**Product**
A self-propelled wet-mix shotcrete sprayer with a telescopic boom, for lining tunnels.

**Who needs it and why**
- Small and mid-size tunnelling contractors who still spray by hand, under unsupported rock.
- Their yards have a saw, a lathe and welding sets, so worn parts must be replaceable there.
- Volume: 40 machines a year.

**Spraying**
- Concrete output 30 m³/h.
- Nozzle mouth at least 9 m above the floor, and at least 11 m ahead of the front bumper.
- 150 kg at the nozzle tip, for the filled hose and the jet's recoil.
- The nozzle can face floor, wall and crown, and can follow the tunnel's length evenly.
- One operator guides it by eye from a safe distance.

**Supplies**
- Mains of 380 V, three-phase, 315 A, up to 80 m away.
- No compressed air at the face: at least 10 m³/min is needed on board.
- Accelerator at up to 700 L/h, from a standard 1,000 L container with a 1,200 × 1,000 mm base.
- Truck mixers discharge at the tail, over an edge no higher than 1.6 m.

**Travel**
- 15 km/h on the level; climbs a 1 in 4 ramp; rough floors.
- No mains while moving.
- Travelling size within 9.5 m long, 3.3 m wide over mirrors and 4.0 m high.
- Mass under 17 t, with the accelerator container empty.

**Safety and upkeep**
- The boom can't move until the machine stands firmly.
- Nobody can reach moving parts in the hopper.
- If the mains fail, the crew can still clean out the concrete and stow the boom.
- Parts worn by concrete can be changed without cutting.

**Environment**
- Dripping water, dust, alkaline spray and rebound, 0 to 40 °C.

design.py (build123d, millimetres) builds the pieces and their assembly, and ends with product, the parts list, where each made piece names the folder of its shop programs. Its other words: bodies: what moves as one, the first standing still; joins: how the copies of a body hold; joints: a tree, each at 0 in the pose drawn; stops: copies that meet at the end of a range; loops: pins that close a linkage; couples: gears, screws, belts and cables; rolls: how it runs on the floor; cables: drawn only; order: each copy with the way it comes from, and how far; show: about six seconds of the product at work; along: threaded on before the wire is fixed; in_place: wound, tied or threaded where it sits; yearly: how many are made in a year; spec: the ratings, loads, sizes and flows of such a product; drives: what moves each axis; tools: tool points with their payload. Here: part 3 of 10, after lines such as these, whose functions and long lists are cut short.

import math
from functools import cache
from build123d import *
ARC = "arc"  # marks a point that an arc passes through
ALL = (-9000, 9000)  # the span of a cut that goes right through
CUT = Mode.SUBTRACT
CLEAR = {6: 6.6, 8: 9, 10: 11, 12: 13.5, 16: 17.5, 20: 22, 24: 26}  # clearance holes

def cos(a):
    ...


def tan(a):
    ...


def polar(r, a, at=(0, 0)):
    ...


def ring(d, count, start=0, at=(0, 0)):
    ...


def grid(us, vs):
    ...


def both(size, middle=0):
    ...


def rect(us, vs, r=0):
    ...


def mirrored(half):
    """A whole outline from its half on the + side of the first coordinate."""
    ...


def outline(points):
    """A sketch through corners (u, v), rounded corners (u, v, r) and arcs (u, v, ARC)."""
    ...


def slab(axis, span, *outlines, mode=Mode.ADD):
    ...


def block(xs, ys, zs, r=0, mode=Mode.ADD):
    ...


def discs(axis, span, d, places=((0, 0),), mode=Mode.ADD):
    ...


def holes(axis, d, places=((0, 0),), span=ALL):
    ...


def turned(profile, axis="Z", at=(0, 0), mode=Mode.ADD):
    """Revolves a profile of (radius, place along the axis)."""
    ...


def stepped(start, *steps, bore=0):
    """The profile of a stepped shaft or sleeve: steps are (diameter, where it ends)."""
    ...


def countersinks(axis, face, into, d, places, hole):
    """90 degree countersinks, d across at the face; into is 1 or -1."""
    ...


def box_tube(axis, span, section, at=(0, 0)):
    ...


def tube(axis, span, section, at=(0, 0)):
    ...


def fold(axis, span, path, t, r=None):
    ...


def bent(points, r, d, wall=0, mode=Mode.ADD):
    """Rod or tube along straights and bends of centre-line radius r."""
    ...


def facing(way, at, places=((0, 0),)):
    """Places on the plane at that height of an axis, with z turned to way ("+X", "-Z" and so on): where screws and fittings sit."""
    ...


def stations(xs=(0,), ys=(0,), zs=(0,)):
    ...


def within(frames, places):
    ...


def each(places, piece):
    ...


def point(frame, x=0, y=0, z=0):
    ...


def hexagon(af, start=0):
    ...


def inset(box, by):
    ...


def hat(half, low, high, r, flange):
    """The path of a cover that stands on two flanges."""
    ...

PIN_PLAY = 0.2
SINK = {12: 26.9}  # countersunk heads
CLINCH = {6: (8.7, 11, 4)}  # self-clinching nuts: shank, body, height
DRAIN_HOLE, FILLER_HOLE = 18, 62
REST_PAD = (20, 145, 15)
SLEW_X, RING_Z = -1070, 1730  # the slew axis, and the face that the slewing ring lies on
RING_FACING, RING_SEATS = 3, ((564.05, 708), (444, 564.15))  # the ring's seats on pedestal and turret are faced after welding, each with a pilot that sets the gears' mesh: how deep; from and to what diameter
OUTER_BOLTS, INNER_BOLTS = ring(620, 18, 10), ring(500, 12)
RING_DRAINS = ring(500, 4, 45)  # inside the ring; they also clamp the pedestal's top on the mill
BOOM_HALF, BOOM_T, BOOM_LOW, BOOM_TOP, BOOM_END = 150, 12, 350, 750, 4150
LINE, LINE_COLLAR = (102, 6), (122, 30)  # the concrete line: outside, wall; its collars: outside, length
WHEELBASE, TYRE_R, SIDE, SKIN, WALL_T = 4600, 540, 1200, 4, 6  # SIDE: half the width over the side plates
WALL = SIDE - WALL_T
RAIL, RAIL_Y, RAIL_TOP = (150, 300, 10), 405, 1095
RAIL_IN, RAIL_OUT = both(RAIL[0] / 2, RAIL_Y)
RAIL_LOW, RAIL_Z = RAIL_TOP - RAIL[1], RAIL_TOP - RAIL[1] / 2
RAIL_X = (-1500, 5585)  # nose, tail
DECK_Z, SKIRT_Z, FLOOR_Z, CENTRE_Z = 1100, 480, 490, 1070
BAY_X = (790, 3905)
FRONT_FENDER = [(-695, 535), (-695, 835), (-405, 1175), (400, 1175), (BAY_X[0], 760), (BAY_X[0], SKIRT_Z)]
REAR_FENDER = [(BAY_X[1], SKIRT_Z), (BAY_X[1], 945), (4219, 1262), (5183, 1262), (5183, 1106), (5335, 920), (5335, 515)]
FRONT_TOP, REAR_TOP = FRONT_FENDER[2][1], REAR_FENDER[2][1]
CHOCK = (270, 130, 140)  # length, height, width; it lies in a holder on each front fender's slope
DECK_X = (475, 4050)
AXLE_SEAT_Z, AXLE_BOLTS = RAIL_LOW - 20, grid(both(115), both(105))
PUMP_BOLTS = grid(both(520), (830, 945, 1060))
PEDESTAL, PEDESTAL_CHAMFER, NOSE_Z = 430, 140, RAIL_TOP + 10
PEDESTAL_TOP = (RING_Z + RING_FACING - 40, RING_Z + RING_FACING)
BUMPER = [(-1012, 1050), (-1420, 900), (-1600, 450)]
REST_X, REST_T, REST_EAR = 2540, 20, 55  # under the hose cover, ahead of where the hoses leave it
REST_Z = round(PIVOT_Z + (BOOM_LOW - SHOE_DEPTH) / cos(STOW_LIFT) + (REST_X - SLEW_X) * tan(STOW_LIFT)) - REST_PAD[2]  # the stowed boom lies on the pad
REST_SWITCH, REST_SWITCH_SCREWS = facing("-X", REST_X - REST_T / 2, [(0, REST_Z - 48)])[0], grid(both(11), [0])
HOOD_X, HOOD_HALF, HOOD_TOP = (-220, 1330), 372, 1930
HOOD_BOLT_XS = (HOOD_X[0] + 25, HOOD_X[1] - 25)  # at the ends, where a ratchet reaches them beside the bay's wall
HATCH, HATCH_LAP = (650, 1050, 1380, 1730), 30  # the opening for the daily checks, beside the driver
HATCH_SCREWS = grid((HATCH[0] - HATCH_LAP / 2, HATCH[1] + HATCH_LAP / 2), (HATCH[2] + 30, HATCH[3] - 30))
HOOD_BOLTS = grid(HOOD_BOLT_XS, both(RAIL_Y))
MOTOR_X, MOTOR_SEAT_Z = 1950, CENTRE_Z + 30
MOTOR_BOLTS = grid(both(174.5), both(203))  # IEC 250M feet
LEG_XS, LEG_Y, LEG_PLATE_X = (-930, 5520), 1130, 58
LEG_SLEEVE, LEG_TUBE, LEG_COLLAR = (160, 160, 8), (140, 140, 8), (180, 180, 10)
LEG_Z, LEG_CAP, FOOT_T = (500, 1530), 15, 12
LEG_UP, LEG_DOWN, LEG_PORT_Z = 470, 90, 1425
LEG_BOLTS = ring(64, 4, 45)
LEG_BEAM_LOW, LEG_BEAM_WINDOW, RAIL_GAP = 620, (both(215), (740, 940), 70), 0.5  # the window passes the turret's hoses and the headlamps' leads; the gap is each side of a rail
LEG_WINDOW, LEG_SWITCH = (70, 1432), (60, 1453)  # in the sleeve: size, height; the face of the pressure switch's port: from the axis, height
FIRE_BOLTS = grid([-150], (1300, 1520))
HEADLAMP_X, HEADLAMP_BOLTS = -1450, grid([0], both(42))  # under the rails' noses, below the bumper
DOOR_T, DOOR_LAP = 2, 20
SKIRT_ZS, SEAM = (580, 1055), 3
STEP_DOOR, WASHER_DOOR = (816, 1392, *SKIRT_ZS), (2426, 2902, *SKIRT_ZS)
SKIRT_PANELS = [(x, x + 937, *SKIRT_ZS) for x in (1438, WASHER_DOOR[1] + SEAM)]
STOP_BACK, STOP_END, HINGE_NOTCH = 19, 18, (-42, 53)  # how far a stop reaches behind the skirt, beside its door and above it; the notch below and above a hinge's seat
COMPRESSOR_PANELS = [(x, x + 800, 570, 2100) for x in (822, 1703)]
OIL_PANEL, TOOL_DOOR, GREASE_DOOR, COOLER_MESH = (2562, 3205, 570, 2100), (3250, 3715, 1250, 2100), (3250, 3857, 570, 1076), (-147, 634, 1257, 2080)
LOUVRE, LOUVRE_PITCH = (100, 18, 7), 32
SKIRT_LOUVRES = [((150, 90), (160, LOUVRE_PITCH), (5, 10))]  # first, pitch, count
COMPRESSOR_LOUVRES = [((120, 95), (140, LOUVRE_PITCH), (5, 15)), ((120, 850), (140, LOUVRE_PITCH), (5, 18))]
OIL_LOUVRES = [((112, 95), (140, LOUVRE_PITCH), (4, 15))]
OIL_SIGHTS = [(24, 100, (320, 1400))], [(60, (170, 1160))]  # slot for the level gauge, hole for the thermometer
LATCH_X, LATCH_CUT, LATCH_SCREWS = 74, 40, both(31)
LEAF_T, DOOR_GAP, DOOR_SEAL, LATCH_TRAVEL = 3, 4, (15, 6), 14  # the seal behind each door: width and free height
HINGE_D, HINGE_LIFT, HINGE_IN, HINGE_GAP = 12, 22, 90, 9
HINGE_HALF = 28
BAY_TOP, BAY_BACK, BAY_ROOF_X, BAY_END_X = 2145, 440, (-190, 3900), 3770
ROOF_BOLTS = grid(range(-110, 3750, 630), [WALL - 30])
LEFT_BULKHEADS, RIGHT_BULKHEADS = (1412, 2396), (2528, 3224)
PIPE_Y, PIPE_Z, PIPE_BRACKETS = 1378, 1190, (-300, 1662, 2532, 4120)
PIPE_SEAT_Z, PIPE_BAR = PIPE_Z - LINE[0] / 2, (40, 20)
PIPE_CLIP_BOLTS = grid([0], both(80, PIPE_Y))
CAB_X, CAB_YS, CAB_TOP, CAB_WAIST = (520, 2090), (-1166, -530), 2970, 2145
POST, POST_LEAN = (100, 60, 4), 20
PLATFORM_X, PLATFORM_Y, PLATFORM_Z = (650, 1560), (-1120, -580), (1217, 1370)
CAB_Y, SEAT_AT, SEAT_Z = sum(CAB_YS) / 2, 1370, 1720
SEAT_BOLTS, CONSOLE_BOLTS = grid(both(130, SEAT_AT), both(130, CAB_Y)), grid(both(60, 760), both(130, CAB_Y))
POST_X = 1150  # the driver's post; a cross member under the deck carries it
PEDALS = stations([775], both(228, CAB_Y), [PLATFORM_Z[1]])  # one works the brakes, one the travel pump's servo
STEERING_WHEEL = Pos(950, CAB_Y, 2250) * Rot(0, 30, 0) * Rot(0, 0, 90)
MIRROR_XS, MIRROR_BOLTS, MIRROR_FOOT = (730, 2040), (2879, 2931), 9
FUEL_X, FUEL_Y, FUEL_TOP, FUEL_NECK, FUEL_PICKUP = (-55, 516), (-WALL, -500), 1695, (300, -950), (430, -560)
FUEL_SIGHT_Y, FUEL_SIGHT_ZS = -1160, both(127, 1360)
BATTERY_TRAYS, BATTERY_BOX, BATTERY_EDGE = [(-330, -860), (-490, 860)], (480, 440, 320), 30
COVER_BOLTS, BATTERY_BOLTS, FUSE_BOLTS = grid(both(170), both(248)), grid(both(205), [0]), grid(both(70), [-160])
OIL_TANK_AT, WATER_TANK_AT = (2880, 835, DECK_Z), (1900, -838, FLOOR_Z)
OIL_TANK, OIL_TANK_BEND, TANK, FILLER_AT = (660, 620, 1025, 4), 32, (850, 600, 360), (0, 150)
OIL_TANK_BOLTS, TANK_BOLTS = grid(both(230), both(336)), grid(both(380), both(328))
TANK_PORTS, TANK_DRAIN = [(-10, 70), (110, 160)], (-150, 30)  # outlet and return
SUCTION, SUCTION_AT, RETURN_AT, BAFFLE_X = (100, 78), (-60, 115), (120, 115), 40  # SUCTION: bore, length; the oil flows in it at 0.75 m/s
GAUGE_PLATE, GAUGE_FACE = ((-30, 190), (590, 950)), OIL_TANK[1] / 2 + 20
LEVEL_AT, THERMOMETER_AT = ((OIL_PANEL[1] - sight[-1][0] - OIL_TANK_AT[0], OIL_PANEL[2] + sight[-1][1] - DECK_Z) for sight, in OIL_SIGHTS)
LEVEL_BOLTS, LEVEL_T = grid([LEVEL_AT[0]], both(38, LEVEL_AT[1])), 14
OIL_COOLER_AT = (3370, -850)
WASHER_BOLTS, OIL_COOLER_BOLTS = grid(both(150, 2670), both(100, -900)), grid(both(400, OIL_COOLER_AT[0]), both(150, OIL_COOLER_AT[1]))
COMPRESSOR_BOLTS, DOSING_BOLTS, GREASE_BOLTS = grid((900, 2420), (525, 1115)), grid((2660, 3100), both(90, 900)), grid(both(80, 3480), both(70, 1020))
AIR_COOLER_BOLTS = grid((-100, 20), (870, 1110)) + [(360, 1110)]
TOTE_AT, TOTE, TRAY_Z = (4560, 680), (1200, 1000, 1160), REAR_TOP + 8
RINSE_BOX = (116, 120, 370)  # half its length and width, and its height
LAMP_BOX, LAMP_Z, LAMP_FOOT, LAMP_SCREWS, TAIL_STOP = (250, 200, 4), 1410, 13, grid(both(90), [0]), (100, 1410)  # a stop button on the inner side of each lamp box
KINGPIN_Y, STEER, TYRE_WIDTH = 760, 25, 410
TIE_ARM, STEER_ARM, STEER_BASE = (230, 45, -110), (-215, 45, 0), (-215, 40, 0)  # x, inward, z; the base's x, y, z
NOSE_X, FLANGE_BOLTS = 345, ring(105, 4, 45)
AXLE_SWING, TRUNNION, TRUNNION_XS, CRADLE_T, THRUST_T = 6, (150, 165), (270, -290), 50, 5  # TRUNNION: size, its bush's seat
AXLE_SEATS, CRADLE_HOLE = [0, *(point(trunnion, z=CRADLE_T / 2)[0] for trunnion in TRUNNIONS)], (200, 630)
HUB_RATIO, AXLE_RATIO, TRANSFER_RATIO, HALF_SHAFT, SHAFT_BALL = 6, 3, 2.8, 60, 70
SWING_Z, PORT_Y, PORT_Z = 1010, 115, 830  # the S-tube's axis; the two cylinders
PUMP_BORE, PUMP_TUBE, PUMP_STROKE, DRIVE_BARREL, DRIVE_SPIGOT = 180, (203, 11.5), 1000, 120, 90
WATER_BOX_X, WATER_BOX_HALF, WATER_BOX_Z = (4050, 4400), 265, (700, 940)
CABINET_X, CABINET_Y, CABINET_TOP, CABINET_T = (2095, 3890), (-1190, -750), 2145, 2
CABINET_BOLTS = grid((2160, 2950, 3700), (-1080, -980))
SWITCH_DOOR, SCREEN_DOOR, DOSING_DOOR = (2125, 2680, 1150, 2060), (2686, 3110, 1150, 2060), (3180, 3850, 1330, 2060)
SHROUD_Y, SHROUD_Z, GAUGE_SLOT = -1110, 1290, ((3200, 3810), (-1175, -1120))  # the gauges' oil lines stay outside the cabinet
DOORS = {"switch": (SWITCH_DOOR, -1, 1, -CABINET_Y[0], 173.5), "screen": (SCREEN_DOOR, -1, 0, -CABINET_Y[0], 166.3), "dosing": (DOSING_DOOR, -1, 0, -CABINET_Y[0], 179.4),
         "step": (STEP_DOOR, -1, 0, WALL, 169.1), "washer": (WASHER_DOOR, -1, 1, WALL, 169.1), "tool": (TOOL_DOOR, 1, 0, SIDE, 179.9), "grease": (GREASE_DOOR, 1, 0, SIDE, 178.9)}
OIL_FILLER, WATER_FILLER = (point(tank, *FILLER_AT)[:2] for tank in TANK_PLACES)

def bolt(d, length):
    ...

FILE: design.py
def make_motor_bar():
    # Under the pump motor's feet
    with BuildPart() as piece:
        block(both(220, MOTOR_X), both(40), (CENTRE_Z, MOTOR_SEAT_Z))
        holes("Z", 20, [(MOTOR_X + u, 0) for u, _ in MOTOR_BOLTS[::2]])
    return piece.part


def make_tail_plate():
    # The concrete pump is bolted to it
    with BuildPart() as piece:
        slab("X", (RAIL_X[1], RAIL_X[1] + 20), rect((RAIL_IN - 10, 570), (RAIL_LOW - 15, RAIL_TOP + 15), 15))
        holes("X", 20, PUMP_BOLTS[3:])
    return piece.part


def make_pump_saddle():
    # Both drive cylinders lie in it
    with BuildPart() as piece:
        r, z = DRIVE_BARREL / 2 + 0.5, PORT_Z
        seats = [p for y in both(PORT_Y)[::-1] for p in ((y + r, z + 30), (y + r, z), (y, z - r, ARC), (y - r, z), (y - r, z + 30))]
        slab("X", (3400, 3412), [(-RAIL_IN, 815), (-230, 680), (230, 680), (RAIL_IN, 815), (RAIL_IN, 1000), (260, 1000), *seats, (-260, 1000), (-RAIL_IN, 1000)])
    return piece.part


def make_nose_deck():
    with BuildPart() as piece:
        slab("Z", (RAIL_TOP, NOSE_Z), [(y, x) for x, y in mirrored([(RAIL_OUT, -620), (BUMPER[0][1], -850), *((y, x) for x, y in BUMPER)])])
        holes("Z", 400, [(SLEW_X, 0)])
    return piece.part


def make_bumper():
    with BuildPart() as piece:
        fold("Z", (830, RAIL_TOP), [*BUMPER, *((x, -y) for x, y in BUMPER[::-1])], 6)
    return piece.part


def make_pedestal_half():
    with BuildPart() as piece:
        a, b = PEDESTAL, PEDESTAL - PEDESTAL_CHAMFER
        fold("Z", (NOSE_Z, PEDESTAL_TOP[0]), [(0, a), (-b, a), (-a, b), (-a, -b), (-b, -a), (0, -a)], 12, 48)
        holes("X", 8, FIRE_BOLTS)
    return piece.part


def make_pedestal_top():
    with BuildPart() as piece:
        a, b = PEDESTAL + 5, PEDESTAL - PEDESTAL_CHAMFER
        slab("Z", PEDESTAL_TOP, mirrored([(b, -a), (a, -b), (a, b), (b, a)]))
        turned(stepped(RING_Z, (RING_SEATS[0][1], PEDESTAL_TOP[1]), bore=RING_SEATS[0][0]), mode=CUT)
        holes("Z", 16, OUTER_BOLTS)
        holes("Z", 7, RING_DRAINS)
        holes("Z", 300)
    return piece.part


def leg_arm():
    """What stands out from a rail to its leg's sleeve."""
    y = LEG_Y - LEG_SLEEVE[0] / 2
    return [(700, 570), (y, 570), (y, 860), (620, RAIL_TOP - 20), (RAIL_OUT, RAIL_TOP - 20)]


def make_leg_gusset():
    with BuildPart() as piece:
        slab("X", both(6), [(RAIL_OUT, RAIL_LOW + 20), (600, RAIL_LOW + 20), *leg_arm()])
    return piece.part


def make_leg_beam():
    # Two run through from one front leg to the other, and take the boom's moment; the rails are welded into their notches
    *arm, (_, top) = leg_arm()
    (inner, outer), r = both(RAIL[0] / 2 + RAIL_GAP, RAIL_Y), 2 * RAIL[2]
    with BuildPart() as piece:
        slab("X", both(6), mirrored([(RAIL_IN, LEG_BEAM_LOW), *arm, (outer, top), (outer, RAIL_LOW, r), (inner, RAIL_LOW, r), (inner, top)]))
        slab("X", ALL, rect(*LEG_BEAM_WINDOW), mode=CUT)
    return piece.part


def make_leg_sleeve():
    with BuildPart() as piece:
        box_tube("Z", LEG_Z, LEG_SLEEVE)
        holes("X", LEG_WINDOW[0], [(0, LEG_WINDOW[1])], (0, 100))
    return piece.part


def make_leg_collar():
    with BuildPart() as piece:
        box_tube("Z", (LEG_Z[0] - 12, LEG_Z[0] + 60), LEG_COLLAR)
    return piece.part


def make_leg_cap():
    with BuildPart() as piece:
        block(both(80), both(80), (LEG_Z[1], LEG_Z[1] + LEG_CAP), 16)
        holes("Z", CLEAR[12], LEG_BOLTS)
    return piece.part


def make_leg_tube():
    with BuildPart() as piece:
        box_tube("Z", (FOOT_T, LEG_PORT_Z - LEG_UP - 15), LEG_TUBE)
    return piece.part


def make_leg_foot():
    with BuildPart() as piece:
        fold("Y", both(110), [(-165, 24), (-110, 0), (110, 0), (165, 24)], FOOT_T, 48)
        holes("Z", CLEAR[12])
        countersinks("Z", 0, 1, SINK[12], [(0, 0)], CLEAR[12])
    return piece.part


def make_leg_barrel():
    # Inside the leg
    with BuildPart() as piece:
        top = LEG_Z[1] - 40
        gland = top - LEG_UP - LEG_DOWN - 50
        turned([(0, LEG_Z[1]), (47.5, LEG_Z[1]), (47.5, gland - 60), (25.1, gland - 60), (25.1, gland), (40, gland), (40, top), (0, top)])
        holes("Z", 12, LEG_BOLTS, (LEG_Z[1] - 25, LEG_Z[1]))
        face, z = LEG_SWITCH
        block((44, face), both(16), both(16, z))
        holes("X", 10, [(0, z)], (face - 12, face))
    return piece.part


def make_leg_pressure_switch():
    # Behind the check valve, on the side that carries the machine: it closes when the leg bears
    with BuildPart() as piece:
        turned(stepped(-10, (10, 0), (19, 50)))
        slab("Z", (0, 12), hexagon(19))
    return piece.part


def make_leg_rod():
    with BuildPart() as piece:
        top = LEG_Z[1] - 40 - LEG_UP
        turned(stepped(FOOT_T, (50, top - 50), (79.8, top)))
        holes("Z", 12, span=(0, FOOT_T + 38))
    return piece.part


def make_boom_rest():
    with BuildPart() as piece:
        xs, floor = both(REST_T / 2, REST_X), REST_Z
        slab("X", xs, mirrored([(330, 1760, 100), (350, RAIL_TOP), (435, RAIL_TOP), (435, 1750), (300, 2150), (300, floor + REST_EAR, 20), (BOOM_HALF + 35, floor + REST_EAR, 20), (BOOM_HALF + 5, floor + 25), (BOOM_HALF + 5, floor)]))
        slab("X", ALL, mirrored([(280, 1860, 40), (170, 2230, 40)]), mode=CUT)
        holes("X", 6, [point(REST_SWITCH, *at)[1:] for at in REST_SWITCH_SCREWS])
    return piece.part


def make_rest_switch():
    # Its top face senses the boom's shoe, 9 above it
    with BuildPart() as piece:
        block(both(20), (-55, 12), (0, 6), 3)
        block(both(20), (-55, -15), (6, 40), 3)
        holes("Z", CLEAR[6], REST_SWITCH_SCREWS)
    return piece.part


@cache
def make_rest_pad():
    """Under the stowed boom and jib, and under the hopper's grille."""
    with BuildPart() as piece:
        block(both(REST_PAD[0] / 2), both(REST_PAD[1] / 2), (0, REST_PAD[2]))
    return piece.part


# ---------------------------------------------------------------- body
def size_of(door):
    return door[1] - door[0], door[3] - door[2]


def panel_screws(door):
    w, h = size_of(door)
    return grid((10, w - 10), [60 + k * (h - 120) / (1 + (h > 800)) for k in range(2 + (h > 800))])


def hung(door, side, y=SIDE):
    """The place of a door that is drawn from its lower left corner, as seen from outside; side is -1 (left) or 1."""
    return Plane((door[side > 0], side * y, door[2]), (-side, 0, 0), (0, side, 0)).location


def screw_holes(doors, side):
    return [(door[side > 0] - side * u, door[2] + v) for door in doors for u, v in panel_screws(door)]


def leaf_place(name):
    """A door stands off its wall by its seal."""
    door, side, _, y, _ = DOORS[name]
    return hung(door, side, y + DOOR_GAP)


def latch_place(name):
    """On the door's face, with x pointing away from the free edge (0 left, 1 right)."""
    (w, h), edge = size_of(DOORS[name][0]), DOORS[name][2]
    return leaf_place(name) * Pos(w * edge, h / 2, LEAF_T) * Rot(0, 0, 180 * edge)


def hinge_places(name):
    (w, h), edge = size_of(DOORS[name][0]), DOORS[name][2]
    return within(leaf_place(name), stations([-HINGE_GAP if edge else w + HINGE_GAP], (HINGE_IN, h - HINGE_IN), [LEAF_T]))


def door_stud(name):
    """Inside, above the lower hinge."""
    w, edge = size_of(DOORS[name][0])[0], DOORS[name][2]
    return leaf_place(name) * facing("-Z", 0, [(70 if edge else w - 70, 2 * HINGE_IN)])[0]


def door_leaf(door, edge):
    w, h = size_of(door)
    block((0, w), (0, h), (0, LEAF_T), 4)
    middle = abs(w * edge - LATCH_X)
    block(both(LATCH_CUT, middle), both(21, h / 2), ALL, mode=CUT)
    holes("Z", CLINCH[6][0], [(middle, h / 2 + v) for v in LATCH_SCREWS])


def bolt_face(wall):
    """The face of a latch's bolt that lies behind a wall of that thickness."""
    return -LEAF_T - DOOR_GAP - wall - 0.1


def paddle_latch(wall):
    block(both(LATCH_CUT + 4, LATCH_X), both(38), (0, 2), 6)
    block((38, 83), both(20), (-33, 0))
    block((43, 79), both(15), (-8, 2), 3, CUT)
    block((43, 64), both(15), (-3, 1))
    zs = bolt_face(wall) - 14.1, bolt_face(wall) + 0.1
    block((38, 48), both(7.1), zs, mode=CUT)
    block((48, 55 + LATCH_TRAVEL), both(10.1), zs, mode=CUT)
    holes("Z", CLEAR[6], grid([LATCH_X], LATCH_SCREWS))


def louvre(z):
    l, w, h = LOUVRE
    a, b, c, d = (Vector(x, y, z) for x, y, _ in rect(both(l / 2), both(w / 2)))
    e, f = Vector(h - l / 2, -w / 2, z + h), Vector(l / 2 - h, -w / 2, z + h)
    return Solid(Shell([Face(Wire.make_polygon(side)) for side in ((d, c, b, a), (a, b, f, e), (b, c, f), (c, d, e, f), (d, a, e))]))


def louvred_panel(door, fields, slots=(), rounds=()):
    w, h = size_of(door)
    block((0, w), (0, h), (0, DOOR_T))
    holes("Z", CLEAR[6], panel_screws(door))
    for l, high, (u, v) in slots:
        block(both(l / 2, u), both(high / 2, v), ALL, mode=CUT)
    for d, at in rounds:
        holes("Z", d, [at])
    places = [Pos(x + i * dx, y + j * dy) for (x, y), (dx, dy), (columns, rows) in fields for i in range(columns) for j in range(rows)]
    add(each(places, louvre(DOOR_T)))
    add(each(places, louvre(0)), mode=CUT)


def ears(xs, top, width=40):
    """Cuts a cover's flanges away below top, but for an ear at each screw; the gap airs what is under it."""
    edges = [ALL[0], *(x + side * width / 2 for x in xs for side in (-1, 1)), ALL[1]]
    slab("Y", ALL, *(rect(span, (ALL[0], top)) for span in zip(edges[::2], edges[1::2])), mode=CUT)


def hood_end(half, low, high, r):
    return [(-half, low), (half, low), (half, high, r), (-half, high, r)]


def make_front_fender():
    with BuildPart() as piece:
        fold("Y", (RAIL_OUT, WALL), FRONT_FENDER[::-1], SKIN)
        holes("Z", CLEAR[10], AIR_COOLER_BOLTS)
    return piece.part


def make_wheel_chock():
    with BuildPart() as piece:
        length, height, width = CHOCK
        slab("Y", both(width / 2), [(0, 0), (length, 0), (length, height, 8), (length - 60, height), (110, 48, ARC), (0, 22)])
        block((length - 100, length - 60), both(width / 2 + 3), (0, 70))  # the holder's cheeks
    return piece.part


def make_rear_fender():
    with BuildPart() as piece:
        fold("Y", (RAIL_OUT, WALL), REAR_FENDER[::-1], SKIN, SKIN)
    return piece.part


def make_front_arch():
    with BuildPart() as piece:
        slab("Y", (0, WALL_T), [*FRONT_FENDER[:4], (470, DECK_Z), (BAY_X[0], DECK_Z), (BAY_X[0], SKIRT_Z), (760, SKIRT_Z), (40, 1110, ARC), (-650, 535)])
        slab("Y", ALL, rect((638, 762), (936, 1048), 8), mode=CUT)
    return piece.part


def make_rear_arch():
    with BuildPart() as piece:
        slab("Y", (0, WALL_T), [(BAY_X[1], SKIRT_Z), (BAY_X[1], DECK_Z), (4060, DECK_Z), *REAR_FENDER[2:], (5280, 515), (4610, 1150, ARC), (3935, SKIRT_Z)])
    return piece.part

def make_left_skirt():
    with BuildPart() as piece:
        slab("Y", (-SIDE, -WALL), [(BAY_X[0], 416), (1017, 416), (1053, SKIRT_Z), (BAY_X[1], SKIRT_Z), (BAY_X[1], DECK_Z), (BAY_X[0], DECK_Z)])
        openings = [STEP_DOOR[:2], SKIRT_PANELS[0][:2], (WASHER_DOOR[0], SKIRT_PANELS[1][1])]
        slab("Y", ALL, *(rect((a - SEAM, b + SEAM), (SKIRT_ZS[0] - SEAM, SKIRT_ZS[1] + SEAM), 4) for a, b in openings), rect((837, 970), (440, 537), 8), mode=CUT)
        hinges = [point(place) for name in ("step", "washer") for place in hinge_places(name)]
        slab("Y", ALL, *(rect(both(10.5, x), [z + v for v in HINGE_NOTCH], 3) for x, _, z in hinges), mode=CUT)
    return piece.part


def make_door_stop():
    # Behind each upright edge of the skirt's doors and panels, with x pointing into the opening; it takes a panel's screws, a door's hinges or its latch
    with BuildPart() as piece:
        half = (SKIRT_ZS[1] - SKIRT_ZS[0]) / 2
        slab("Y", (0, WALL_T), rect((-STOP_BACK, DOOR_LAP), both(half + STOP_END)))
        holes("Y", 6, [(u, v - half) for u, v in panel_screws(SKIRT_PANELS[0])[:2]])
    return piece.part


def make_right_wall():
    with BuildPart() as piece:
        top = BAY_TOP - 3
        slab("Y", (WALL, SIDE), [(BAY_X[0], SKIRT_Z), (BAY_X[1], SKIRT_Z), (BAY_X[1], DECK_Z), (BAY_END_X, DECK_Z), (BAY_END_X, top), (BAY_ROOF_X[0], top), (BAY_ROOF_X[0], FRONT_TOP),
                                 FRONT_FENDER[3], (470, DECK_Z), (BAY_X[0], DECK_Z)])
        slab("Y", ALL, *(inset(d, DOOR_LAP) for d in (*COMPRESSOR_PANELS, OIL_PANEL, TOOL_DOOR, GREASE_DOOR, COOLER_MESH)), mode=CUT)
        holes("Y", 6, screw_holes([*COMPRESSOR_PANELS, OIL_PANEL, COOLER_MESH], 1))
    return piece.part


def make_left_floor():
    with BuildPart() as piece:
        block(BAY_X, (-WALL, -RAIL_OUT), (SKIRT_Z, FLOOR_Z))
        holes("Z", 10, [*WASHER_BOLTS, *OIL_COOLER_BOLTS, *((WATER_TANK_AT[0] + u, WATER_TANK_AT[1] + v) for u, v in TANK_BOLTS)])
        slab("Z", ALL, *(rect(both(45, OIL_COOLER_AT[0] + 105 * k), both(190, OIL_COOLER_AT[1]), 15) for k in range(-3, 4)), mode=CUT)
    return piece.part


def make_right_floor():
    with BuildPart() as piece:
        block(BAY_X, (RAIL_OUT, WALL), (SKIRT_Z, FLOOR_Z))
        holes("Z", CLEAR[20], COMPRESSOR_BOLTS)
        holes("Z", 10, [*DOSING_BOLTS, *GREASE_BOLTS])
        holes("Z", 56, [(2494, 900), (2590, 900)])
    return piece.part


@cache
def make_bulkhead():
    # It carries floor and deck from the rail
    with BuildPart() as piece:
        slab("X", (0, 6), rect((RAIL_OUT, WALL), (FLOOR_Z, RAIL_TOP)))
        holes("X", 150, [(620, 950)])
    return piece.part


def make_left_deck():
    with BuildPart() as piece:
        block(DECK_X, (-WALL, -BAY_BACK), (RAIL_TOP, DECK_Z))
        holes("Z", CLEAR[10], CABINET_BOLTS)
        holes("Z", FILLER_HOLE, [WATER_FILLER])
        block(*GAUGE_SLOT, ALL, 15, CUT)
    return piece.part


def make_tank_shelf():
    # Inside the right bay
    with BuildPart() as piece:
        block((RIGHT_BULKHEADS[0], BAY_END_X), (RAIL_OUT, WALL), (RAIL_TOP, DECK_Z))
        holes("Z", CLEAR[10], [(OIL_TANK_AT[0] + u, OIL_TANK_AT[1] + v) for u, v in OIL_TANK_BOLTS])
        holes("Z", 60, [(3500, 620)])
    return piece.part


def make_bay_post():
    # Behind a pipe bracket
    with BuildPart() as piece:
        box_tube("Z", (FLOOR_Z, BAY_TOP - 13), (60, 40, 3), (PIPE_BRACKETS[1], WALL - 20))
    return piece.part


def make_roof_ledge():
    # The bay roof is screwed to it
    with BuildPart() as piece:
        block((BAY_ROOF_X[0] + 10, BAY_END_X - 10), (WALL - 50, WALL), (BAY_TOP - 13, BAY_TOP - 3))
        holes("Z", 8, ROOF_BOLTS)
    return piece.part


def make_bay_roof():
    """Roof and inner wall of the machinery bays."""
    with BuildPart() as piece:
        fold("X", BAY_ROOF_X, [(SIDE, BAY_TOP), (BAY_BACK, BAY_TOP), (BAY_BACK, RAIL_TOP)], 3, 3)
        slab("Y", (0, BAY_BACK + 3), *(rect(both(150, x), (1125, 1500), 40) for x in (1500, 2900)), mode=CUT)
        slab("Z", ALL, *(rect(both(8, x), both(5, y), 4) for x, y in ROOF_BOLTS), mode=CUT)
        holes("Z", 100, [OIL_FILLER])
    return piece.part


def make_bay_front():
    with BuildPart() as piece:
        slab("X", (BAY_ROOF_X[0], BAY_ROOF_X[0] + 3), [(BAY_BACK + 3, FRONT_TOP), (WALL, FRONT_TOP), (WALL, BAY_TOP - 3), (BAY_BACK + 3, BAY_TOP - 3, 6)])
    return piece.part


def make_bay_end():
    with BuildPart() as piece:
        slab("X", (BAY_END_X - 3, BAY_END_X), [(BAY_BACK + 3, DECK_Z), (WALL, DECK_Z), (WALL, BAY_TOP - 3), (BAY_BACK + 3, BAY_TOP - 3, 6)])
        holes("X", 60, [(600, 1400)])
    return piece.part


def make_pipe_bracket():
    with BuildPart() as piece:
        block(both(PIPE_BAR[0] / 2), (SIDE, PIPE_Y + 100), (PIPE_SEAT_Z - PIPE_BAR[1], PIPE_SEAT_Z))
        holes("Z", 10, PIPE_CLIP_BOLTS)
    return piece.part


def make_pipe_clip():
    with BuildPart() as piece:
        r, low = LINE[0] / 2, PIPE_Z - LINE[0] / 2
        slab("X", both(15), [(PIPE_Y + y, *rest) for y, *rest in [(-98, low), (-r, low), (-r, PIPE_Z), (0, PIPE_Z + r, ARC), (r, PIPE_Z), (r, low), (98, low), (98, low + 4), (r + 4, low + 4), (r + 4, PIPE_Z),
                                                                 (0, PIPE_Z + r + 4, ARC), (-r - 4, PIPE_Z), (-r - 4, low + 4), (-98, low + 4)]])
        holes("Z", CLEAR[10], PIPE_CLIP_BOLTS)
    return piece.part


def make_skirt_panel():
    with BuildPart() as piece:
        louvred_panel(SKIRT_PANELS[0], SKIRT_LOUVRES)
    return piece.part


def make_compressor_panel():
    with BuildPart() as piece:
        louvred_panel(COMPRESSOR_PANELS[0], COMPRESSOR_LOUVRES)
    return piece.part


def make_oil_panel():
    with BuildPart() as piece:
        louvred_panel(OIL_PANEL, OIL_LOUVRES, *OIL_SIGHTS)
    return piece.part


def make_cooler_mesh():
    with BuildPart() as piece:
        w, h = size_of(COOLER_MESH)
        block((0, w), (0, h), (0, DOOR_T), 4)
        slab("Z", ALL, *(rect(both(22, w / 2 + 52 * i), both(39, h / 2 + 86 * j)) for i in [k - 6.5 for k in range(14)] for j in range(-4, 5)), mode=CUT)
        holes("Z", CLEAR[6], panel_screws(COOLER_MESH))
    return piece.part


def make_step_door():
    with BuildPart() as piece:
        door_leaf(STEP_DOOR, 0)
    return piece.part


def make_washer_door():
    with BuildPart() as piece:
        door_leaf(WASHER_DOOR, 1)
    return piece.part


def make_tool_door():
    with BuildPart() as piece:
        door_leaf(TOOL_DOOR, 0)
    return piece.part


def make_grease_door():
    with BuildPart() as piece:
        door_leaf(GREASE_DOOR, 0)
        block((280, 470), (45, 195), ALL, 10, CUT)
        holes("Z", 70, [(370, 320)])
    return piece.part


@cache
def make_hinge_pin_half():
    with BuildPart() as piece:
        turned([(0, -30), (2, -30), (HINGE_D / 2, -25), (HINGE_D / 2, 0), (3.5, 0), (3.5, HINGE_LIFT - 2), (0, HINGE_LIFT - 2)], "Y")
        block(both(3), (-25, -2), (-DOOR_GAP - LEAF_T, -4))
        block(both(10), (-40, -1), (-DOOR_GAP - LEAF_T, 2 - DOOR_GAP - LEAF_T), 3)
    return piece.part


@cache
def make_hinge_door_half():
    """Turned over, it serves a door of the other hand."""
    with BuildPart() as piece:
        turned([(3.55, 0), (HINGE_D / 2, 0), (HINGE_D / 2, HINGE_HALF), (3.55, HINGE_HALF)], "Y")
        block((4, HINGE_GAP + 24), (1, HINGE_HALF - 1), (0, 3))
    return piece.part


@cache
@cache
def make_paddle_latch():
    with BuildPart() as piece:
        paddle_latch(WALL_T)
    return piece.part


@cache
def make_paddle_latch_bolt():
    """The face that lies behind the wall is on z = 0."""
    with BuildPart() as piece:
        slab("Y", both(7), [(8, 0), (8, -1), (21, -14), (48, -14), (48, 0)])
        block((48, 55), both(10), (-14, 0))
    return piece.part


@cache
def make_cabinet_latch():
    with BuildPart() as piece:
        paddle_latch(CABINET_T)
    return piece.part


@cache
@cache
def make_door_buffer():
    # Along the free edge of each door in the bodywork; the latch holds the door against it
    with BuildPart() as piece:
        block((2, 2 + DOOR_SEAL[0]), both(200), (-LEAF_T - DOOR_SEAL[1], -LEAF_T))
    return piece.part


def make_cabinet_seal():
    # On the cabinet, behind its three doors
    with BuildPart() as piece:
        ys, edge = (CABINET_Y[0] - DOOR_SEAL[1], CABINET_Y[0]), 2
        slab("Y", ys, inset((SWITCH_DOOR[0], *SCREEN_DOOR[1:]), edge))
        slab("Y", ys, inset(DOSING_DOOR, edge))
        block((SCREEN_DOOR[1] - DOOR_LAP, DOSING_DOOR[0] + DOOR_LAP), ys, (DOSING_DOOR[3] - edge - DOOR_SEAL[0], DOSING_DOOR[3] - edge))
        slab("Y", ys, *(inset(door, edge + DOOR_SEAL[0]) for door in (SWITCH_DOOR, SCREEN_DOOR, DOSING_DOOR)), mode=CUT)
    return piece.part


def make_front_post():
    with BuildPart() as piece:
        box_tube("Z", (DECK_Z, CAB_WAIST + 50), POST, (CAB_X[0] + 50, 0))
        slab("Y", ALL, [(CAB_X[0] + 50 + u, CAB_WAIST - u * tan(POST_LEAN / 2)) for u in both(100)] + [(CAB_X[0] + 150, CAB_TOP), (CAB_X[0] - 50, CAB_TOP)], mode=CUT)
    return piece.part


def make_screen_post():
    """Mitred to the front post, and cut level under the roof."""
    with BuildPart() as piece:
        length = (CAB_TOP - SKIN - CAB_WAIST) / cos(POST_LEAN)
        box_tube("Z", (-50, length + 50), POST)
        slab("Y", ALL, [(u, u * tan(POST_LEAN / 2)) for u in both(100)] + [(100, -100), (-100, -100)], [(u, length + u * tan(POST_LEAN)) for u in both(100)] + [(100, length + 100), (-100, length + 100)], mode=CUT)
    return piece.part


def make_rear_post():
    with BuildPart() as piece:
        box_tube("Z", (DECK_Z, CAB_TOP - SKIN), POST, (CAB_X[1] - 60, 0))
    return piece.part


def make_cab_sill():
    with BuildPart() as piece:
        box_tube("X", (CAB_X[0] + 100, CAB_X[1] - 110), (60, 70, 4), (0, DECK_Z + 35))
    return piece.part


def make_canopy_roof():
    with BuildPart() as piece:
        fold("Y", (SKIN - SIDE, CAB_YS[1] + 30), [(CAB_X[1], CAB_TOP - 60), (CAB_X[1], CAB_TOP), (CAB_X[0] + 22, CAB_TOP), (CAB_X[0] + 22, CAB_TOP - 45)], SKIN, SKIN)
    return piece.part


def make_canopy_side():
    with BuildPart() as piece:
        front, low = CAB_X[0] + 22, CAB_TOP - 140
        slab("Y", (0, SKIN), [(front, CAB_TOP, 12), (front, CAB_TOP - 45), (689, low), (889, low), (974, low + 70), (1874, low + 70), (1971, low), (CAB_X[1], low), (CAB_X[1], CAB_TOP, 12)])
    return piece.part


def make_canopy_rib():
    with BuildPart() as piece:
        box_tube("Y", (SKIN - SIDE, CAB_YS[1] + 30), (50, 50, 3), (0, CAB_TOP - SKIN - 25))
    return piece.part


def make_dash_panel():
    with BuildPart() as piece:
        slab("X", (CAB_X[0] + 30, CAB_X[0] + 33), rect((CAB_YS[0] + 30, CAB_YS[1] - 30), (DECK_Z, CAB_WAIST - 30)))
    return piece.part


def make_mirror():
    with BuildPart() as piece:
        y = -SIDE - 8
        slab("Y", (y - MIRROR_FOOT, y), rect(both(22), (MIRROR_BOLTS[0] - 20, MIRROR_BOLTS[1] + 20), 5))
        bent([(0, y - 7, 2905), (0, y - 170, 2905), (0, y - 170, 2700)], 50, 18)
        slab("X", both(30), rect(both(80, y - 170), (2430, 2710), 40))
        holes("Y", CLEAR[8], grid([0], MIRROR_BOLTS), (y - MIRROR_FOOT, y))
    return piece.part


def make_platform_post():
    with BuildPart() as piece:
        tube("Z", (DECK_Z, PLATFORM_Z[1] - 10), (219, 8), (POST_X, CAB_Y))
    return piece.part


def make_platform_top():
    with BuildPart() as piece:
        block(PLATFORM_X, PLATFORM_Y, (PLATFORM_Z[1] - 10, PLATFORM_Z[1]), 100)
        holes("Z", 10, CONSOLE_BOLTS)
    return piece.part


def make_platform_apron():
    with BuildPart() as piece:
        x, y = (PLATFORM_X[1] - PLATFORM_X[0]) / 2, (PLATFORM_Y[1] - PLATFORM_Y[0]) / 2
        fold("Z", (PLATFORM_Z[0], PLATFORM_Z[1] - 10), [(x, 0), (x, y), (-x, y), (-x, 0)], 3, 97)
    return piece.part


def make_seat_base():
    """Both cheeks and the top that the seat is bolted to."""
    with BuildPart() as piece:
        low, (near, far), back = PLATFORM_Z[1], both(210, CAB_Y), SEAT_AT + 150
        fold("X", (860, back), [(far, low), (far, SEAT_Z), (near, SEAT_Z), (near, low)], 8, 24)
        slab("Y", ALL, [(850, low + 25), (860, low + 25), (SEAT_AT - 150, SEAT_Z - 40), (SEAT_AT - 150, SEAT_Z + 5), (850, SEAT_Z + 5)], mode=CUT)
        holes("Z", 10, SEAT_BOLTS, (SEAT_Z - 10, SEAT_Z))
    return piece.part


def make_seat():
    with BuildPart() as piece:
        block(both(160, SEAT_AT), both(160, CAB_Y), (SEAT_Z, SEAT_Z + 8))
        block(both(105, SEAT_AT), both(105, CAB_Y), (SEAT_Z + 8, SEAT_Z + 115))
        slab("Y", both(230, CAB_Y), [(1040, 1830, 30), (1540, 1820, 30), (1610, 2350, 40), (1510, 2360, 40), (1430, 1930, 40), (1040, 1945, 45)])
        slab("X", ALL, *([(CAB_Y + s * 231, 2150), (CAB_Y + s * 200, 2290, ARC), (CAB_Y + s * 90, 2362), (CAB_Y + s * 231, 2362)] for s in (-1, 1)), mode=CUT)
        for y in (-275, 225):
            slab("Y", (CAB_Y + y, CAB_Y + y + 50), [(1180, 2060, 20), (1540, 2040), (1550, 2110), (1180, 2110, 20)])
        holes("Z", CLEAR[10], SEAT_BOLTS, (SEAT_Z, SEAT_Z + 8))
    return piece.part


def make_steering_console():
    with BuildPart() as piece:
        z = PLATFORM_Z[1]
        block(both(85, 760), both(150, CAB_Y), (z, z + 8))
        for x, y, _ in map(point, PEDALS):
            block(both(45, x), sorted((CAB_Y, y)), (z, z + 8))
            block(both(45, x), both(26, y), (z, z + 60), 6)
            slab("Y", both(33, y), [(x + u, z + v, *r) for u, v, *r in ((48, 45), (48, 60), (-42, 190, 4), (-50, 180, 4), (30, 45))])
        slab("Y", both(105, CAB_Y), [(680, z + 8), (840, z + 8), (830, 1800, 200), (990, 2110, 30), (850, 2230, 30), (670, 2230, 40), (660, 1900, 100)])
        slab("Y", both(220, CAB_Y), [(665, 2080, 30), (800, 2060, 30), (770, 2260, 30), (640, 2260, 30)])
        add(STEERING_WHEEL * Solid.make_cylinder(35, 95, Plane((0, 0, -125))))
        add([STEERING_WHEEL * Solid.make_cylinder(r, h, Plane((0, 0, -70.1))) for r, h in ((15.05, 41), (20.1, 10.2))], mode=CUT)
        holes("Z", CLEAR[10], CONSOLE_BOLTS, (z, z + 8))
    return piece.part


def make_steering_wheel():
    with BuildPart() as piece:
        turned(ring(32, 8, 22.5, (165, 0)))  # an eight-sided grip
        turned(stepped(-70, (40, -60), (30, -29.9), (70, 5)))
        add([Rot(0, 0, a) * Solid.make_box(165, 30, 12, Plane((0, -15, -6))) for a in (30, 150, 270)])
    return piece.part


def make_fuel_tank_wrap():
    with BuildPart() as piece:
        fold("Y", (FUEL_Y[0] + 3, FUEL_Y[1] - 3), [(FUEL_X[1], FRONT_TOP + 3), (FUEL_X[1], FUEL_TOP), (FUEL_X[0], FUEL_TOP, 167), (FUEL_X[0], FRONT_TOP + 3)], 3)
        slab("X", ALL, *([(y + side * 3, FRONT_TOP + 3), (y + side * 6, FRONT_TOP + 3), (y + side * 3, FRONT_TOP + 6)] for y, side in zip(FUEL_Y, (1, -1))), mode=CUT)
        holes("Z", FILLER_HOLE, [FUEL_NECK])
        holes("Z", 18.5, [FUEL_PICKUP])
        holes("X", 8, grid([FUEL_SIGHT_Y], FUEL_SIGHT_ZS), (FUEL_X[0] - 5, 0))
    return piece.part


def make_fuel_tank_floor():
    """Floor and both ends in one."""
    with BuildPart() as piece:
        fold("X", FUEL_X, [(FUEL_Y[0], FUEL_TOP), (FUEL_Y[0], FRONT_TOP), (FUEL_Y[1], FRONT_TOP), (FUEL_Y[1], FUEL_TOP)], 3, 3)
        slab("Y", ALL, [(FUEL_X[1], FRONT_TOP), (FUEL_X[1], FUEL_TOP, 9), (FUEL_X[0], FUEL_TOP, 170), (FUEL_X[0], FRONT_TOP)], mode=Mode.INTERSECT)
    return piece.part


@cache
def make_filler():
    with BuildPart() as piece:
        turned(stepped(0, (76, 30), (92, 55)))
        holes("Z", 60, span=(0, 45))
    return piece.part


@cache
def make_drain_plug():
    with BuildPart() as piece:
        discs("Z", (0, 14), 36)
        slab("Z", (14, 22), hexagon(24))
        holes("Z", DRAIN_HOLE, span=(0, 4))
    return piece.part


def make_fuel_pickup():
    # Behind the cab's dash
    with BuildPart() as piece:
        turned(stepped(FRONT_TOP + 25 - FUEL_TOP, (16, 0), (45, 8), (16, 30), bore=10))
    return piece.part


def make_battery_tray():
    with BuildPart() as piece:
        block(both(BATTERY_BOX[0] / 2), both(265), (0, 10), 10)
        holes("Z", 6, COVER_BOLTS)
        holes("Z", 8, [*BATTERY_BOLTS, *FUSE_BOLTS])
    return piece.part


def make_battery_cover():
    with BuildPart() as piece:
        fold("X", both(BATTERY_BOX[0] / 2), hat(BATTERY_BOX[1] / 2, 10, BATTERY_BOX[2], BATTERY_EDGE, 45), 3, 8)
        ears(sorted({x for x, _ in COVER_BOLTS}), 22)
        holes("Z", CLEAR[6], COVER_BOLTS)
    return piece.part


def make_battery_cover_end():
    with BuildPart() as piece:
        slab("X", both(1), hood_end(BATTERY_BOX[1] / 2, 12, BATTERY_BOX[2], BATTERY_EDGE))
        holes("X", 50, [(150, 60)])
    return piece.part


@cache
def make_grommet():
    with BuildPart() as piece:
        turned(stepped(-4.2, (58, -2), (50, 0), (58, 2.2), bore=42))
    return piece.part


def make_battery():
    # Under its cover
    with BuildPart() as piece:
        block(both(220), both(60), (10, 18))
        block(both(175), both(88), (10, 220), 8)
        discs("Z", (220, 240), 18, grid(both(140), [55]))
        holes("Z", CLEAR[8], BATTERY_BOLTS)
    return piece.part


def make_battery_fuse():
    # Beside the left battery
    with BuildPart() as piece:
        feet(FUSE_BOLTS, 10, 8, 8, 14)
        block(both(52), both(32, FUSE_BOLTS[0][1]), (10, 80), 6)
    return piece.part


def make_engine_hood():
    with BuildPart() as piece:
        fold("X", HOOD_X, hat(HOOD_HALF, RAIL_TOP, HOOD_TOP, 150, 55), 2, 8)
        ears(HOOD_BOLT_XS, RAIL_TOP + 11)
        holes("Z", CLEAR[8], HOOD_BOLTS)
        slab("Y", (-HOOD_HALF - 5, 0), rect(HATCH[:2], HATCH[2:], 30), mode=CUT)
        holes("Y", CLINCH[6][0], HATCH_SCREWS, (-HOOD_HALF - 5, 0))
    return piece.part


def make_hood_hatch():
    # It lifts off by hand, over the dipstick, the oil filler, the coolant bottle and the air cleaner
    with BuildPart() as piece:
        slab("Y", (-HOOD_HALF - 4, -HOOD_HALF - 2), inset(HATCH, -HATCH_LAP))
        holes("Y", CLEAR[8], HATCH_SCREWS)
    return piece.part


def make_hood_grille():
    with BuildPart() as piece:
        slab("X", (HOOD_X[0], HOOD_X[0] + 2), hood_end(HOOD_HALF, RAIL_TOP + 10, HOOD_TOP, 150))
        slab("X", ALL, *(rect(both(250), both(42, z), 15) for z in range(1270, 1800, 100)), mode=CUT)
    return piece.part


def make_water_tank():
    # Behind the left skirt; a hose joins it to the filler on the deck
    with BuildPart() as piece:
        length, width, height = TANK
        feet(TANK_BOLTS, 0, 10, 6, 17)
        block(both(length / 2), both(width / 2), (6, height), 40)
        block(both(length / 2 - 6), both(width / 2 - 6), (12, height - 6), 34, CUT)
        discs("Y", (-width / 2 - 45, -width / 2), 50, TANK_PORTS)
        holes("Y", 40, TANK_PORTS, (-width, 0))
        discs("Z", (height, height + 45), 60, [FILLER_AT])
        holes("Z", 50, [FILLER_AT], (height - 6, height + 45))
    return piece.part


def make_oil_tank_floor():
    with BuildPart() as piece:
        block(both(OIL_TANK[0] / 2 + 10), both(OIL_TANK[1] / 2 + 45), (0, 6), 10)
        holes("Z", CLEAR[10], OIL_TANK_BOLTS)
    return piece.part


def make_oil_tank_shell():
    # Behind the oil panel
    with BuildPart() as piece:
        length, width, height, t = OIL_TANK
        fold("X", both(length / 2), [(width / 2, 6), (width / 2, height), (-width / 2, height), (-width / 2, 6)], t, OIL_TANK_BEND)
        holes("Z", FILLER_HOLE, [FILLER_AT])
        holes("Y", DRAIN_HOLE, [TANK_DRAIN, *LEVEL_BOLTS], (0, width))
        holes("Y", 24, [THERMOMETER_AT], (0, width))
        holes("Y", SUCTION[0], [SUCTION_AT], (-OIL_TANK[1], 0))
        holes("Y", 48, [RETURN_AT], (-OIL_TANK[1], 0))
    return piece.part


def make_oil_tank_end():
    with BuildPart() as piece:
        _, width, height, t = OIL_TANK
        slab("X", both(t / 2), hood_end(width / 2 - t, 6, height - t, OIL_TANK_BEND))
    return piece.part


def make_suction_valve():
    with BuildPart() as piece:
        bore, length = SUCTION
        turned(stepped(0, (bore + 40, 36), (bore + 4, length - 12), (bore + 8, length), bore=bore - 2))
        block(both(12), (6 - bore - 60, -bore / 2 - 18), (12, 28))
    return piece.part


def make_gauge_plate():
    """It carries the level gauge and the thermometer, behind the oil panel's sights."""
    with BuildPart() as piece:
        slab("Y", (OIL_TANK[1] / 2, GAUGE_FACE), rect(*GAUGE_PLATE, 15))
        holes("Y", 10, LEVEL_BOLTS)
        holes("Y", 20, [THERMOMETER_AT])
    return piece.part


def make_level_gauge():
    with BuildPart() as piece:
        slab("Y", (GAUGE_FACE, GAUGE_FACE + LEVEL_T), rect(both(16, LEVEL_AT[0]), both(54, LEVEL_AT[1]), 12))
        slab("Y", (GAUGE_FACE + 3, GAUGE_FACE + LEVEL_T - 3), rect(both(9, LEVEL_AT[0]), both(47, LEVEL_AT[1]), 8), mode=CUT)
        holes("Y", CLEAR[10], LEVEL_BOLTS)
    return piece.part


def make_banjo_bolt():
    # Oil passes along its bore, and by its cross hole into the gauge's glass
    with BuildPart() as piece:
        add(bolt(10, 25))
        holes("Z", 5, span=(-25, -4))
        holes("X", 4, [(0, -LEVEL_T / 2)])
    return piece.part


def make_thermometer():
    with BuildPart() as piece:
        turned([*stepped(-80, (8, -12), (20, 0), (27, 6), (58, 22))[:-1], (25, 22), (25, 20), (0, 20)])
    return piece.part


def make_tote_tray():
    with BuildPart() as piece:
        block(both(TOTE[0] / 2 + 15, TOTE_AT[0]), both(TOTE[1] / 2 + 15, TOTE_AT[1]), (REAR_TOP, TRAY_Z), 10)
        block(both(350, TOTE_AT[0]), (560, 1000), ALL, 40, CUT)
    return piece.part


def make_tote_corner():
    with BuildPart() as piece:
        fold("Z", (TRAY_Z, TRAY_Z + 135), [(8, -170), (8, 8), (-170, 8)], 6, 20)
        holes("X", 40, [(-80, TRAY_Z + 80)])
    return piece.part


def make_tote_cage():
    with BuildPart() as piece:
        x, y, top = TOTE[0] / 2, TOTE[1] / 2, TOTE[2]
        slab("Z", (0, 100), *(rect(both(50, u), both(y - 20), 30) for u in (70 - x, 0, x - 70)))
        for z in (100, 370, 620, 870, top - 20):
            add(Solid.extrude(Pos(0, 0, z) * Face(outline(rect(both(x), both(y), 90)).outer_wire(), [outline(rect(both(x - 18), both(y - 18), 72)).outer_wire()]), (0, 0, 20)))
        bars = [rect(both(9, u), both(7, v)) for u, v in grid((-480, -290, -140, 0, 140, 290, 480), both(y - 9))] + [rect(both(7, u), both(9, v)) for u, v in grid(both(x - 9), (-380, -190, 0, 190, 380))]
        slab("Z", (110, top - 10), *bars)
        block(both(x - 10), both(y - 10), (100, 110), 80)
        block((x - 3, x), (-275, 240), (540, 880))  # its label plate
    return piece.part


def make_tote_bottle():
    with BuildPart() as piece:
        x, y = TOTE[0] / 2 - 18.5, TOTE[1] / 2 - 18.5
        block(both(x), both(y), (110, TOTE[2] - 40), 80)
        chamfer(piece.faces().sort_by(Axis.Z)[-1].edges(), 30)
        block(both(x - 4), both(y - 4), (114, TOTE[2] - 80), 76, CUT)
        discs("Z", (TOTE[2] - 40, TOTE[2] - 5), 180)
        discs("X", (-x - 25, 2 - x), 60, [(-80, 170)])
        holes("X", 25, [(-80, 170)], (-TOTE[0], 0))
    return piece.part


def make_lamp_box():
    with BuildPart() as piece:
        box_tube("X", (6, 150), LAMP_BOX, (0, LAMP_Z))
        holes("Y", 22.5, [TAIL_STOP], (0, LAMP_BOX[0]))
    return piece.part


def make_lamp_back():
    with BuildPart() as piece:
        slab("X", (0, 6), rect(both(LAMP_BOX[0] / 2), both(LAMP_BOX[1] / 2, LAMP_Z), 8))
        holes("X", 6, [(u, LAMP_Z) for u, _ in LAMP_SCREWS])
        holes("X", 24, [(98, LAMP_Z + 55)])
    return piece.part


def make_tail_lamp():
    with BuildPart() as piece:
        slab("X", (6, LAMP_FOOT), rect(both(104), both(25, LAMP_Z), 5))
        slab("X", (LAMP_FOOT, 150), rect(both(72), both(72, LAMP_Z), 18))
        holes("X", CLEAR[6], [(u, LAMP_Z) for u, _ in LAMP_SCREWS])
    return piece.part


def make_headlamp():
    """It hangs from its foot, and shines along -x."""
    with BuildPart() as piece:
        block(both(20), both(54), (-6, 0), 6)
        block(both(12), both(20), (-22, -6))
        slab("X", (-35, 30), rect(both(30), (-82, -22), 12))
        slab("X", (-35, -32), rect(both(25), (-77, -27), 8), mode=CUT)
        holes("Z", CLEAR[8], HEADLAMP_BOLTS)
    return piece.part


def make_rinse_box_half():
    """The stainless rinsing-water box by the hopper."""
    with BuildPart() as piece:
        x, y, high = RINSE_BOX
        fold("Z", (0, high), [(x, y), (-x, y), (-x, 2 - y)], 2)
    return piece.part


@cache
def make_rinse_box_end():
    """Floor and lid."""
    with BuildPart() as piece:
        block(both(RINSE_BOX[0]), both(RINSE_BOX[1]), (-2, 0), 6)
    return piece.part


def make_extinguisher():
    with BuildPart() as piece:
        x, y = SLEW_X - PEDESTAL, FIRE_BOLTS[0][0]
        slab("X", (x - 5, x), rect(both(85, y - 70), (1280, 1540), 5))
        turned([(0, 1170), (55, 1170), (55, 1475), (42, 1503), (15, 1520), (15, 1570), (0, 1570)], "Z", (x - 58, y - 90))
        block((x - 130, x - 45), both(8, y - 90), (1568, 1585))
        holes("X", CLEAR[8], FIRE_BOLTS)
    return piece.part


# ---------------------------------------------------------------- axles and engine room
def stud(x, y, z, d, half):
    """A fixed pin with a head, for an eye of that half width; it hangs down if that is negative."""
    turned(stepped(z - 1.05 * half, (d - 0.2, z + 1.01 * half), (d + 14, z + 1.4 * half)), "Z", (x, y))


def knuckle(side):
    turned(stepped(-160, (49.8, -121.8), (110, 121.8), (49.8, 160)))
    turned(stepped(0, (100, side * 75), (280, side * 140), (119.8, side * 260)), "Y")
    for x, inward, z in (TIE_ARM, STEER_ARM):
        y = -side * inward
        slab("Z", (z - 45, z - 20.2) if z == 0 else (z + 20.2, z + 45), [(0, -35), (x, y - 26), (x + math.copysign(26, x), y, ARC), (x, y + 26), (0, 35)])
        stud(x, y, z, 30, 20 if z == 0 else -20)
    holes("Z", SHAFT_BALL + 2, span=both(SHAFT_BALL / 2 + 1))
    block(both(56), sorted((0, -side * 56)), both(HALF_SHAFT / 2 + 2), mode=CUT)
    holes("Y", 48.2, span=(0, side * 260))


def keyed(axis, span, d, key, at=(0, 0), mode=Mode.ADD):
    """A shaft, or its bore, with a key of that width."""
    discs(axis, span, d, [at], mode)
    slab(axis, span, rect((at[0], at[0] + d / 2 + key / 4), both(key / 2, at[1])), mode=mode)


def feet(bolts, z, d, t=12, margin=25):
    xs, ys = zip(*bolts)
    block((min(xs) - margin, max(xs) + margin), (min(ys) - margin, max(ys) + margin), (z, z + t), 8)
    holes("Z", CLEAR[d], bolts, (z, z + t))


def finned_motor(xs, at, d):
    """An IEC frame along x, its cowl at the low end."""
    r = d / 2
    slab("X", (xs[0] + 200, xs[1] - 60), [polar(r - 28 * low, 10 * k + a, at) for k in range(36) for a, low in ((0, 1), (1, 0), (3, 0), (4, 1))])
    turned([(0, xs[0]), (r - 40, xs[0]), (r, xs[0] + 50), (r, xs[0] + 200), (r - 30, xs[0] + 200), (r - 30, xs[1]), (0, xs[1])], "X", at)


def axle_beam():
    turned([(0, -690), (75, -690), (75, -190), (148, -85), (148, 85), (75, 190), (75, 690), (0, 690)], "Y")
    turned([(0, 0), (125, 60), (70, 260), (0, 260)], "X")
    for side in (-1, 1):
        y = side * KINGPIN_Y
        block(both(50), both(25, side * 660), both(160))
        for zs in ((-160, -122), (122, 160)):
            slab("Z", zs, [(-50, y - side * 100), (50, y - side * 100), (50, y), (0, y + side * 50, ARC), (-50, y)])
        holes("Z", 50, [(0, y)])
    block((STEER_BASE[0] - 30, -100), both(35, STEER_BASE[1]), (-50, -20.2))
    stud(*STEER_BASE, 30, 20)


def axle_bores():
    holes("Y", HALF_SHAFT + 0.2)
    holes("X", 60.2, span=(0, NOSE_X))
    holes("X", 80.2, span=(260, NOSE_X))


def make_axle_housing():
    with BuildPart() as piece:
        axle_beam()
        top = AXLE_SEAT_Z - TYRE_R
        for side in (-1, 1):
            block(both(80), both(70, side * RAIL_Y), (0, top - 20))
            block(both(150), both(135, side * RAIL_Y), (top - 20, top), 20)
            holes("Z", CLEAR[20], [(u, side * RAIL_Y + v) for u, v in AXLE_BOLTS], (top - 20, top))
        axle_bores()
    return piece.part


def make_swing_axle_housing():
    with BuildPart() as piece:
        axle_beam()
        for x in TRUNNION_XS:
            out = math.copysign(1, x)
            turned(stepped(x - out * 28, (TRUNNION[0] + 26, x - out * (THRUST_T + 0.5)), (TRUNNION[0] - PIN_PLAY, x + out * (CRADLE_T + 1))), "X")
        for zs in ((-80, -55), (55, 80)):  # a yoke round the steering cylinder
            block((TRUNNION_XS[1] + 20, -90), both(35), zs)
        stop = RAIL_LOW - TYRE_R  # two seats meet the rails at the ends of the swing
        seat = [polar(y, -AXLE_SWING, polar(stop, 90 - AXLE_SWING)) for y in both(50, RAIL_Y)]
        for side in (-1, 1):
            slab("X", both(70), [(side * y, z) for y, z in [(seat[0][0], 0), (seat[1][0], 0), *seat[::-1]]])
        axle_bores()
    return piece.part

def make_axle_cradle():
    # One on each side of the rear axle, under the concrete pump
    with BuildPart() as piece:
        top = AXLE_SEAT_Z - 20
        slab("X", both(CRADLE_T / 2), mirrored([(95, TYRE_R - 125, 100), (RAIL_Y + 120, top - 50, 20), (RAIL_Y + 120, top), (RAIL_Y - 120, top), (WATER_BOX_HALF + 10, WATER_BOX_Z[0] - 10, 15)]))
        holes("X", TRUNNION[1], [(0, TYRE_R)])
        holes("X", 50, grid(both(CRADLE_HOLE[0]), [CRADLE_HOLE[1]]))
    return piece.part
